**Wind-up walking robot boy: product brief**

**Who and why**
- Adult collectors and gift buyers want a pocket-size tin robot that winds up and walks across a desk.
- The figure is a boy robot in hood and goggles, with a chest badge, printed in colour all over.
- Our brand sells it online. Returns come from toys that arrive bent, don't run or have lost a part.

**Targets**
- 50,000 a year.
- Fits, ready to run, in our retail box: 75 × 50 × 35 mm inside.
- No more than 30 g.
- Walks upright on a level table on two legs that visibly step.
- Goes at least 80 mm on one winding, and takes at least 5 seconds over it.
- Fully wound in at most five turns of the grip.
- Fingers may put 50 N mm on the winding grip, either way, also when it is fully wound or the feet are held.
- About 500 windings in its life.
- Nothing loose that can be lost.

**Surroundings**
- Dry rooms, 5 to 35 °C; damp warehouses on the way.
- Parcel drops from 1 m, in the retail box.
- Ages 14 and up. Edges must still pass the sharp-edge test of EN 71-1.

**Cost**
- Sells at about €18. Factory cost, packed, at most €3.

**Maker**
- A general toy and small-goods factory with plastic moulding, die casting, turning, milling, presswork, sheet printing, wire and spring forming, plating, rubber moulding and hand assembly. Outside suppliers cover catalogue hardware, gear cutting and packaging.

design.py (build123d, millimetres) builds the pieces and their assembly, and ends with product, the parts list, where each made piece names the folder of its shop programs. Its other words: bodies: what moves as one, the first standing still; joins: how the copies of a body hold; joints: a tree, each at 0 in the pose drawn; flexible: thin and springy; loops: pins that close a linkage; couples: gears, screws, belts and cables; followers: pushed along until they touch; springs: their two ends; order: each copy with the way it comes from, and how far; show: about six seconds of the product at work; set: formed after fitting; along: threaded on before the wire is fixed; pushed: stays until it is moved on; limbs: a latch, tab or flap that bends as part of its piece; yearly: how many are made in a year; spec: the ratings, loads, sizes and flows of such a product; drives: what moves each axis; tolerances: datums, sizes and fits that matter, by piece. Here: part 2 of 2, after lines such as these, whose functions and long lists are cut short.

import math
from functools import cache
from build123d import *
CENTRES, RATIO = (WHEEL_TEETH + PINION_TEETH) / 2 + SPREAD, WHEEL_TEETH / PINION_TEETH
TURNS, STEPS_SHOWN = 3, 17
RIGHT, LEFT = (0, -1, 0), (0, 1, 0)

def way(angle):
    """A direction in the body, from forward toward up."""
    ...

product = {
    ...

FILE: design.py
    # All three pins are pressed in bare, to their height, by a hollow ram that stops on the boss or pad. Every other press goes home against a head, a floor or a pad.
    "order": [
        {"group": "arbor", "steps": [
            {"put": ["Winding arbor-1"]},
            {"put": ["Ratchet hub-1"], "from": RIGHT, "travel": 31}]},
        {"group": "crank", "steps": [
            {"put": ["Crankshaft-1"]},
            {"put": ["Crank gear-1"], "from": LEFT, "travel": 15}]},
        {"group": "right leg", "steps": [
            {"put": ["Eccentric-1"]},
            {"put": ["Leg-1"], "from": LEFT, "travel": 12}]},
        {"group": "left leg", "steps": [
            {"put": ["Eccentric-2"]},
            {"put": ["Leg-2"], "from": RIGHT, "travel": 12}]},
        {"group": "works", "steps": [
            {"put": ["Motor case-1"]},
            {"put": ["Pivot pin-1", "Pivot pin-2"], "from": RIGHT, "travel": 14},
            # The spring is pushed out of a winder's sleeve into the pocket, whose wall keeps it as drawn. Its eye carries no load and lies open for the core.
            {"put": ["Mainspring-1"], "from": RIGHT, "travel": 14},
            {"put": ["@arbor"], "from": RIGHT, "travel": 16},
            {"put": ["Spring divider-1"], "from": RIGHT, "travel": 28},
            {"put": ["Main gear-1"], "from": RIGHT, "travel": 28},
            {"put": ["Escape wheel-1"], "from": RIGHT, "travel": 30},
            {"put": ["Pallet-1"], "from": RIGHT, "travel": 30},
            {"put": ["@crank"], "from": RIGHT, "travel": 35},
            {"put": ["Motor cover-1"], "from": RIGHT, "travel": 30},
            {"put": ["Guide pin-1"], "from": RIGHT, "travel": 35},
            {"put": ["@right leg"], "from": RIGHT, "travel": 33},
            {"put": ["Leg retainer-1"], "from": RIGHT, "travel": 20},
            {"put": ["@left leg"], "from": LEFT, "travel": 12},
            {"put": ["Leg retainer-2"], "from": LEFT, "travel": 10},
            {"put": ["Knob-1"], "from": RIGHT, "travel": 10}]},
        {"put": ["Rear shell-1"]},
        {"put": ["@works"], "from": way(0), "travel": 20},
        {"put": ["Front shell-1"], "from": way(0), "travel": 20},
    ],
    "show": [
        {"move": {"wind": TURNS * 360}, "seconds": 1.5},
        {"move": {"escape": STEPS_SHOWN * 180 * RATIO}, "seconds": 5, "steady": True},
    ],
    "spec": {"size": [25, 45, 65], "grams": 23, "loads": [{"joint": "wind", "newton_metres": 0.05}]},
}
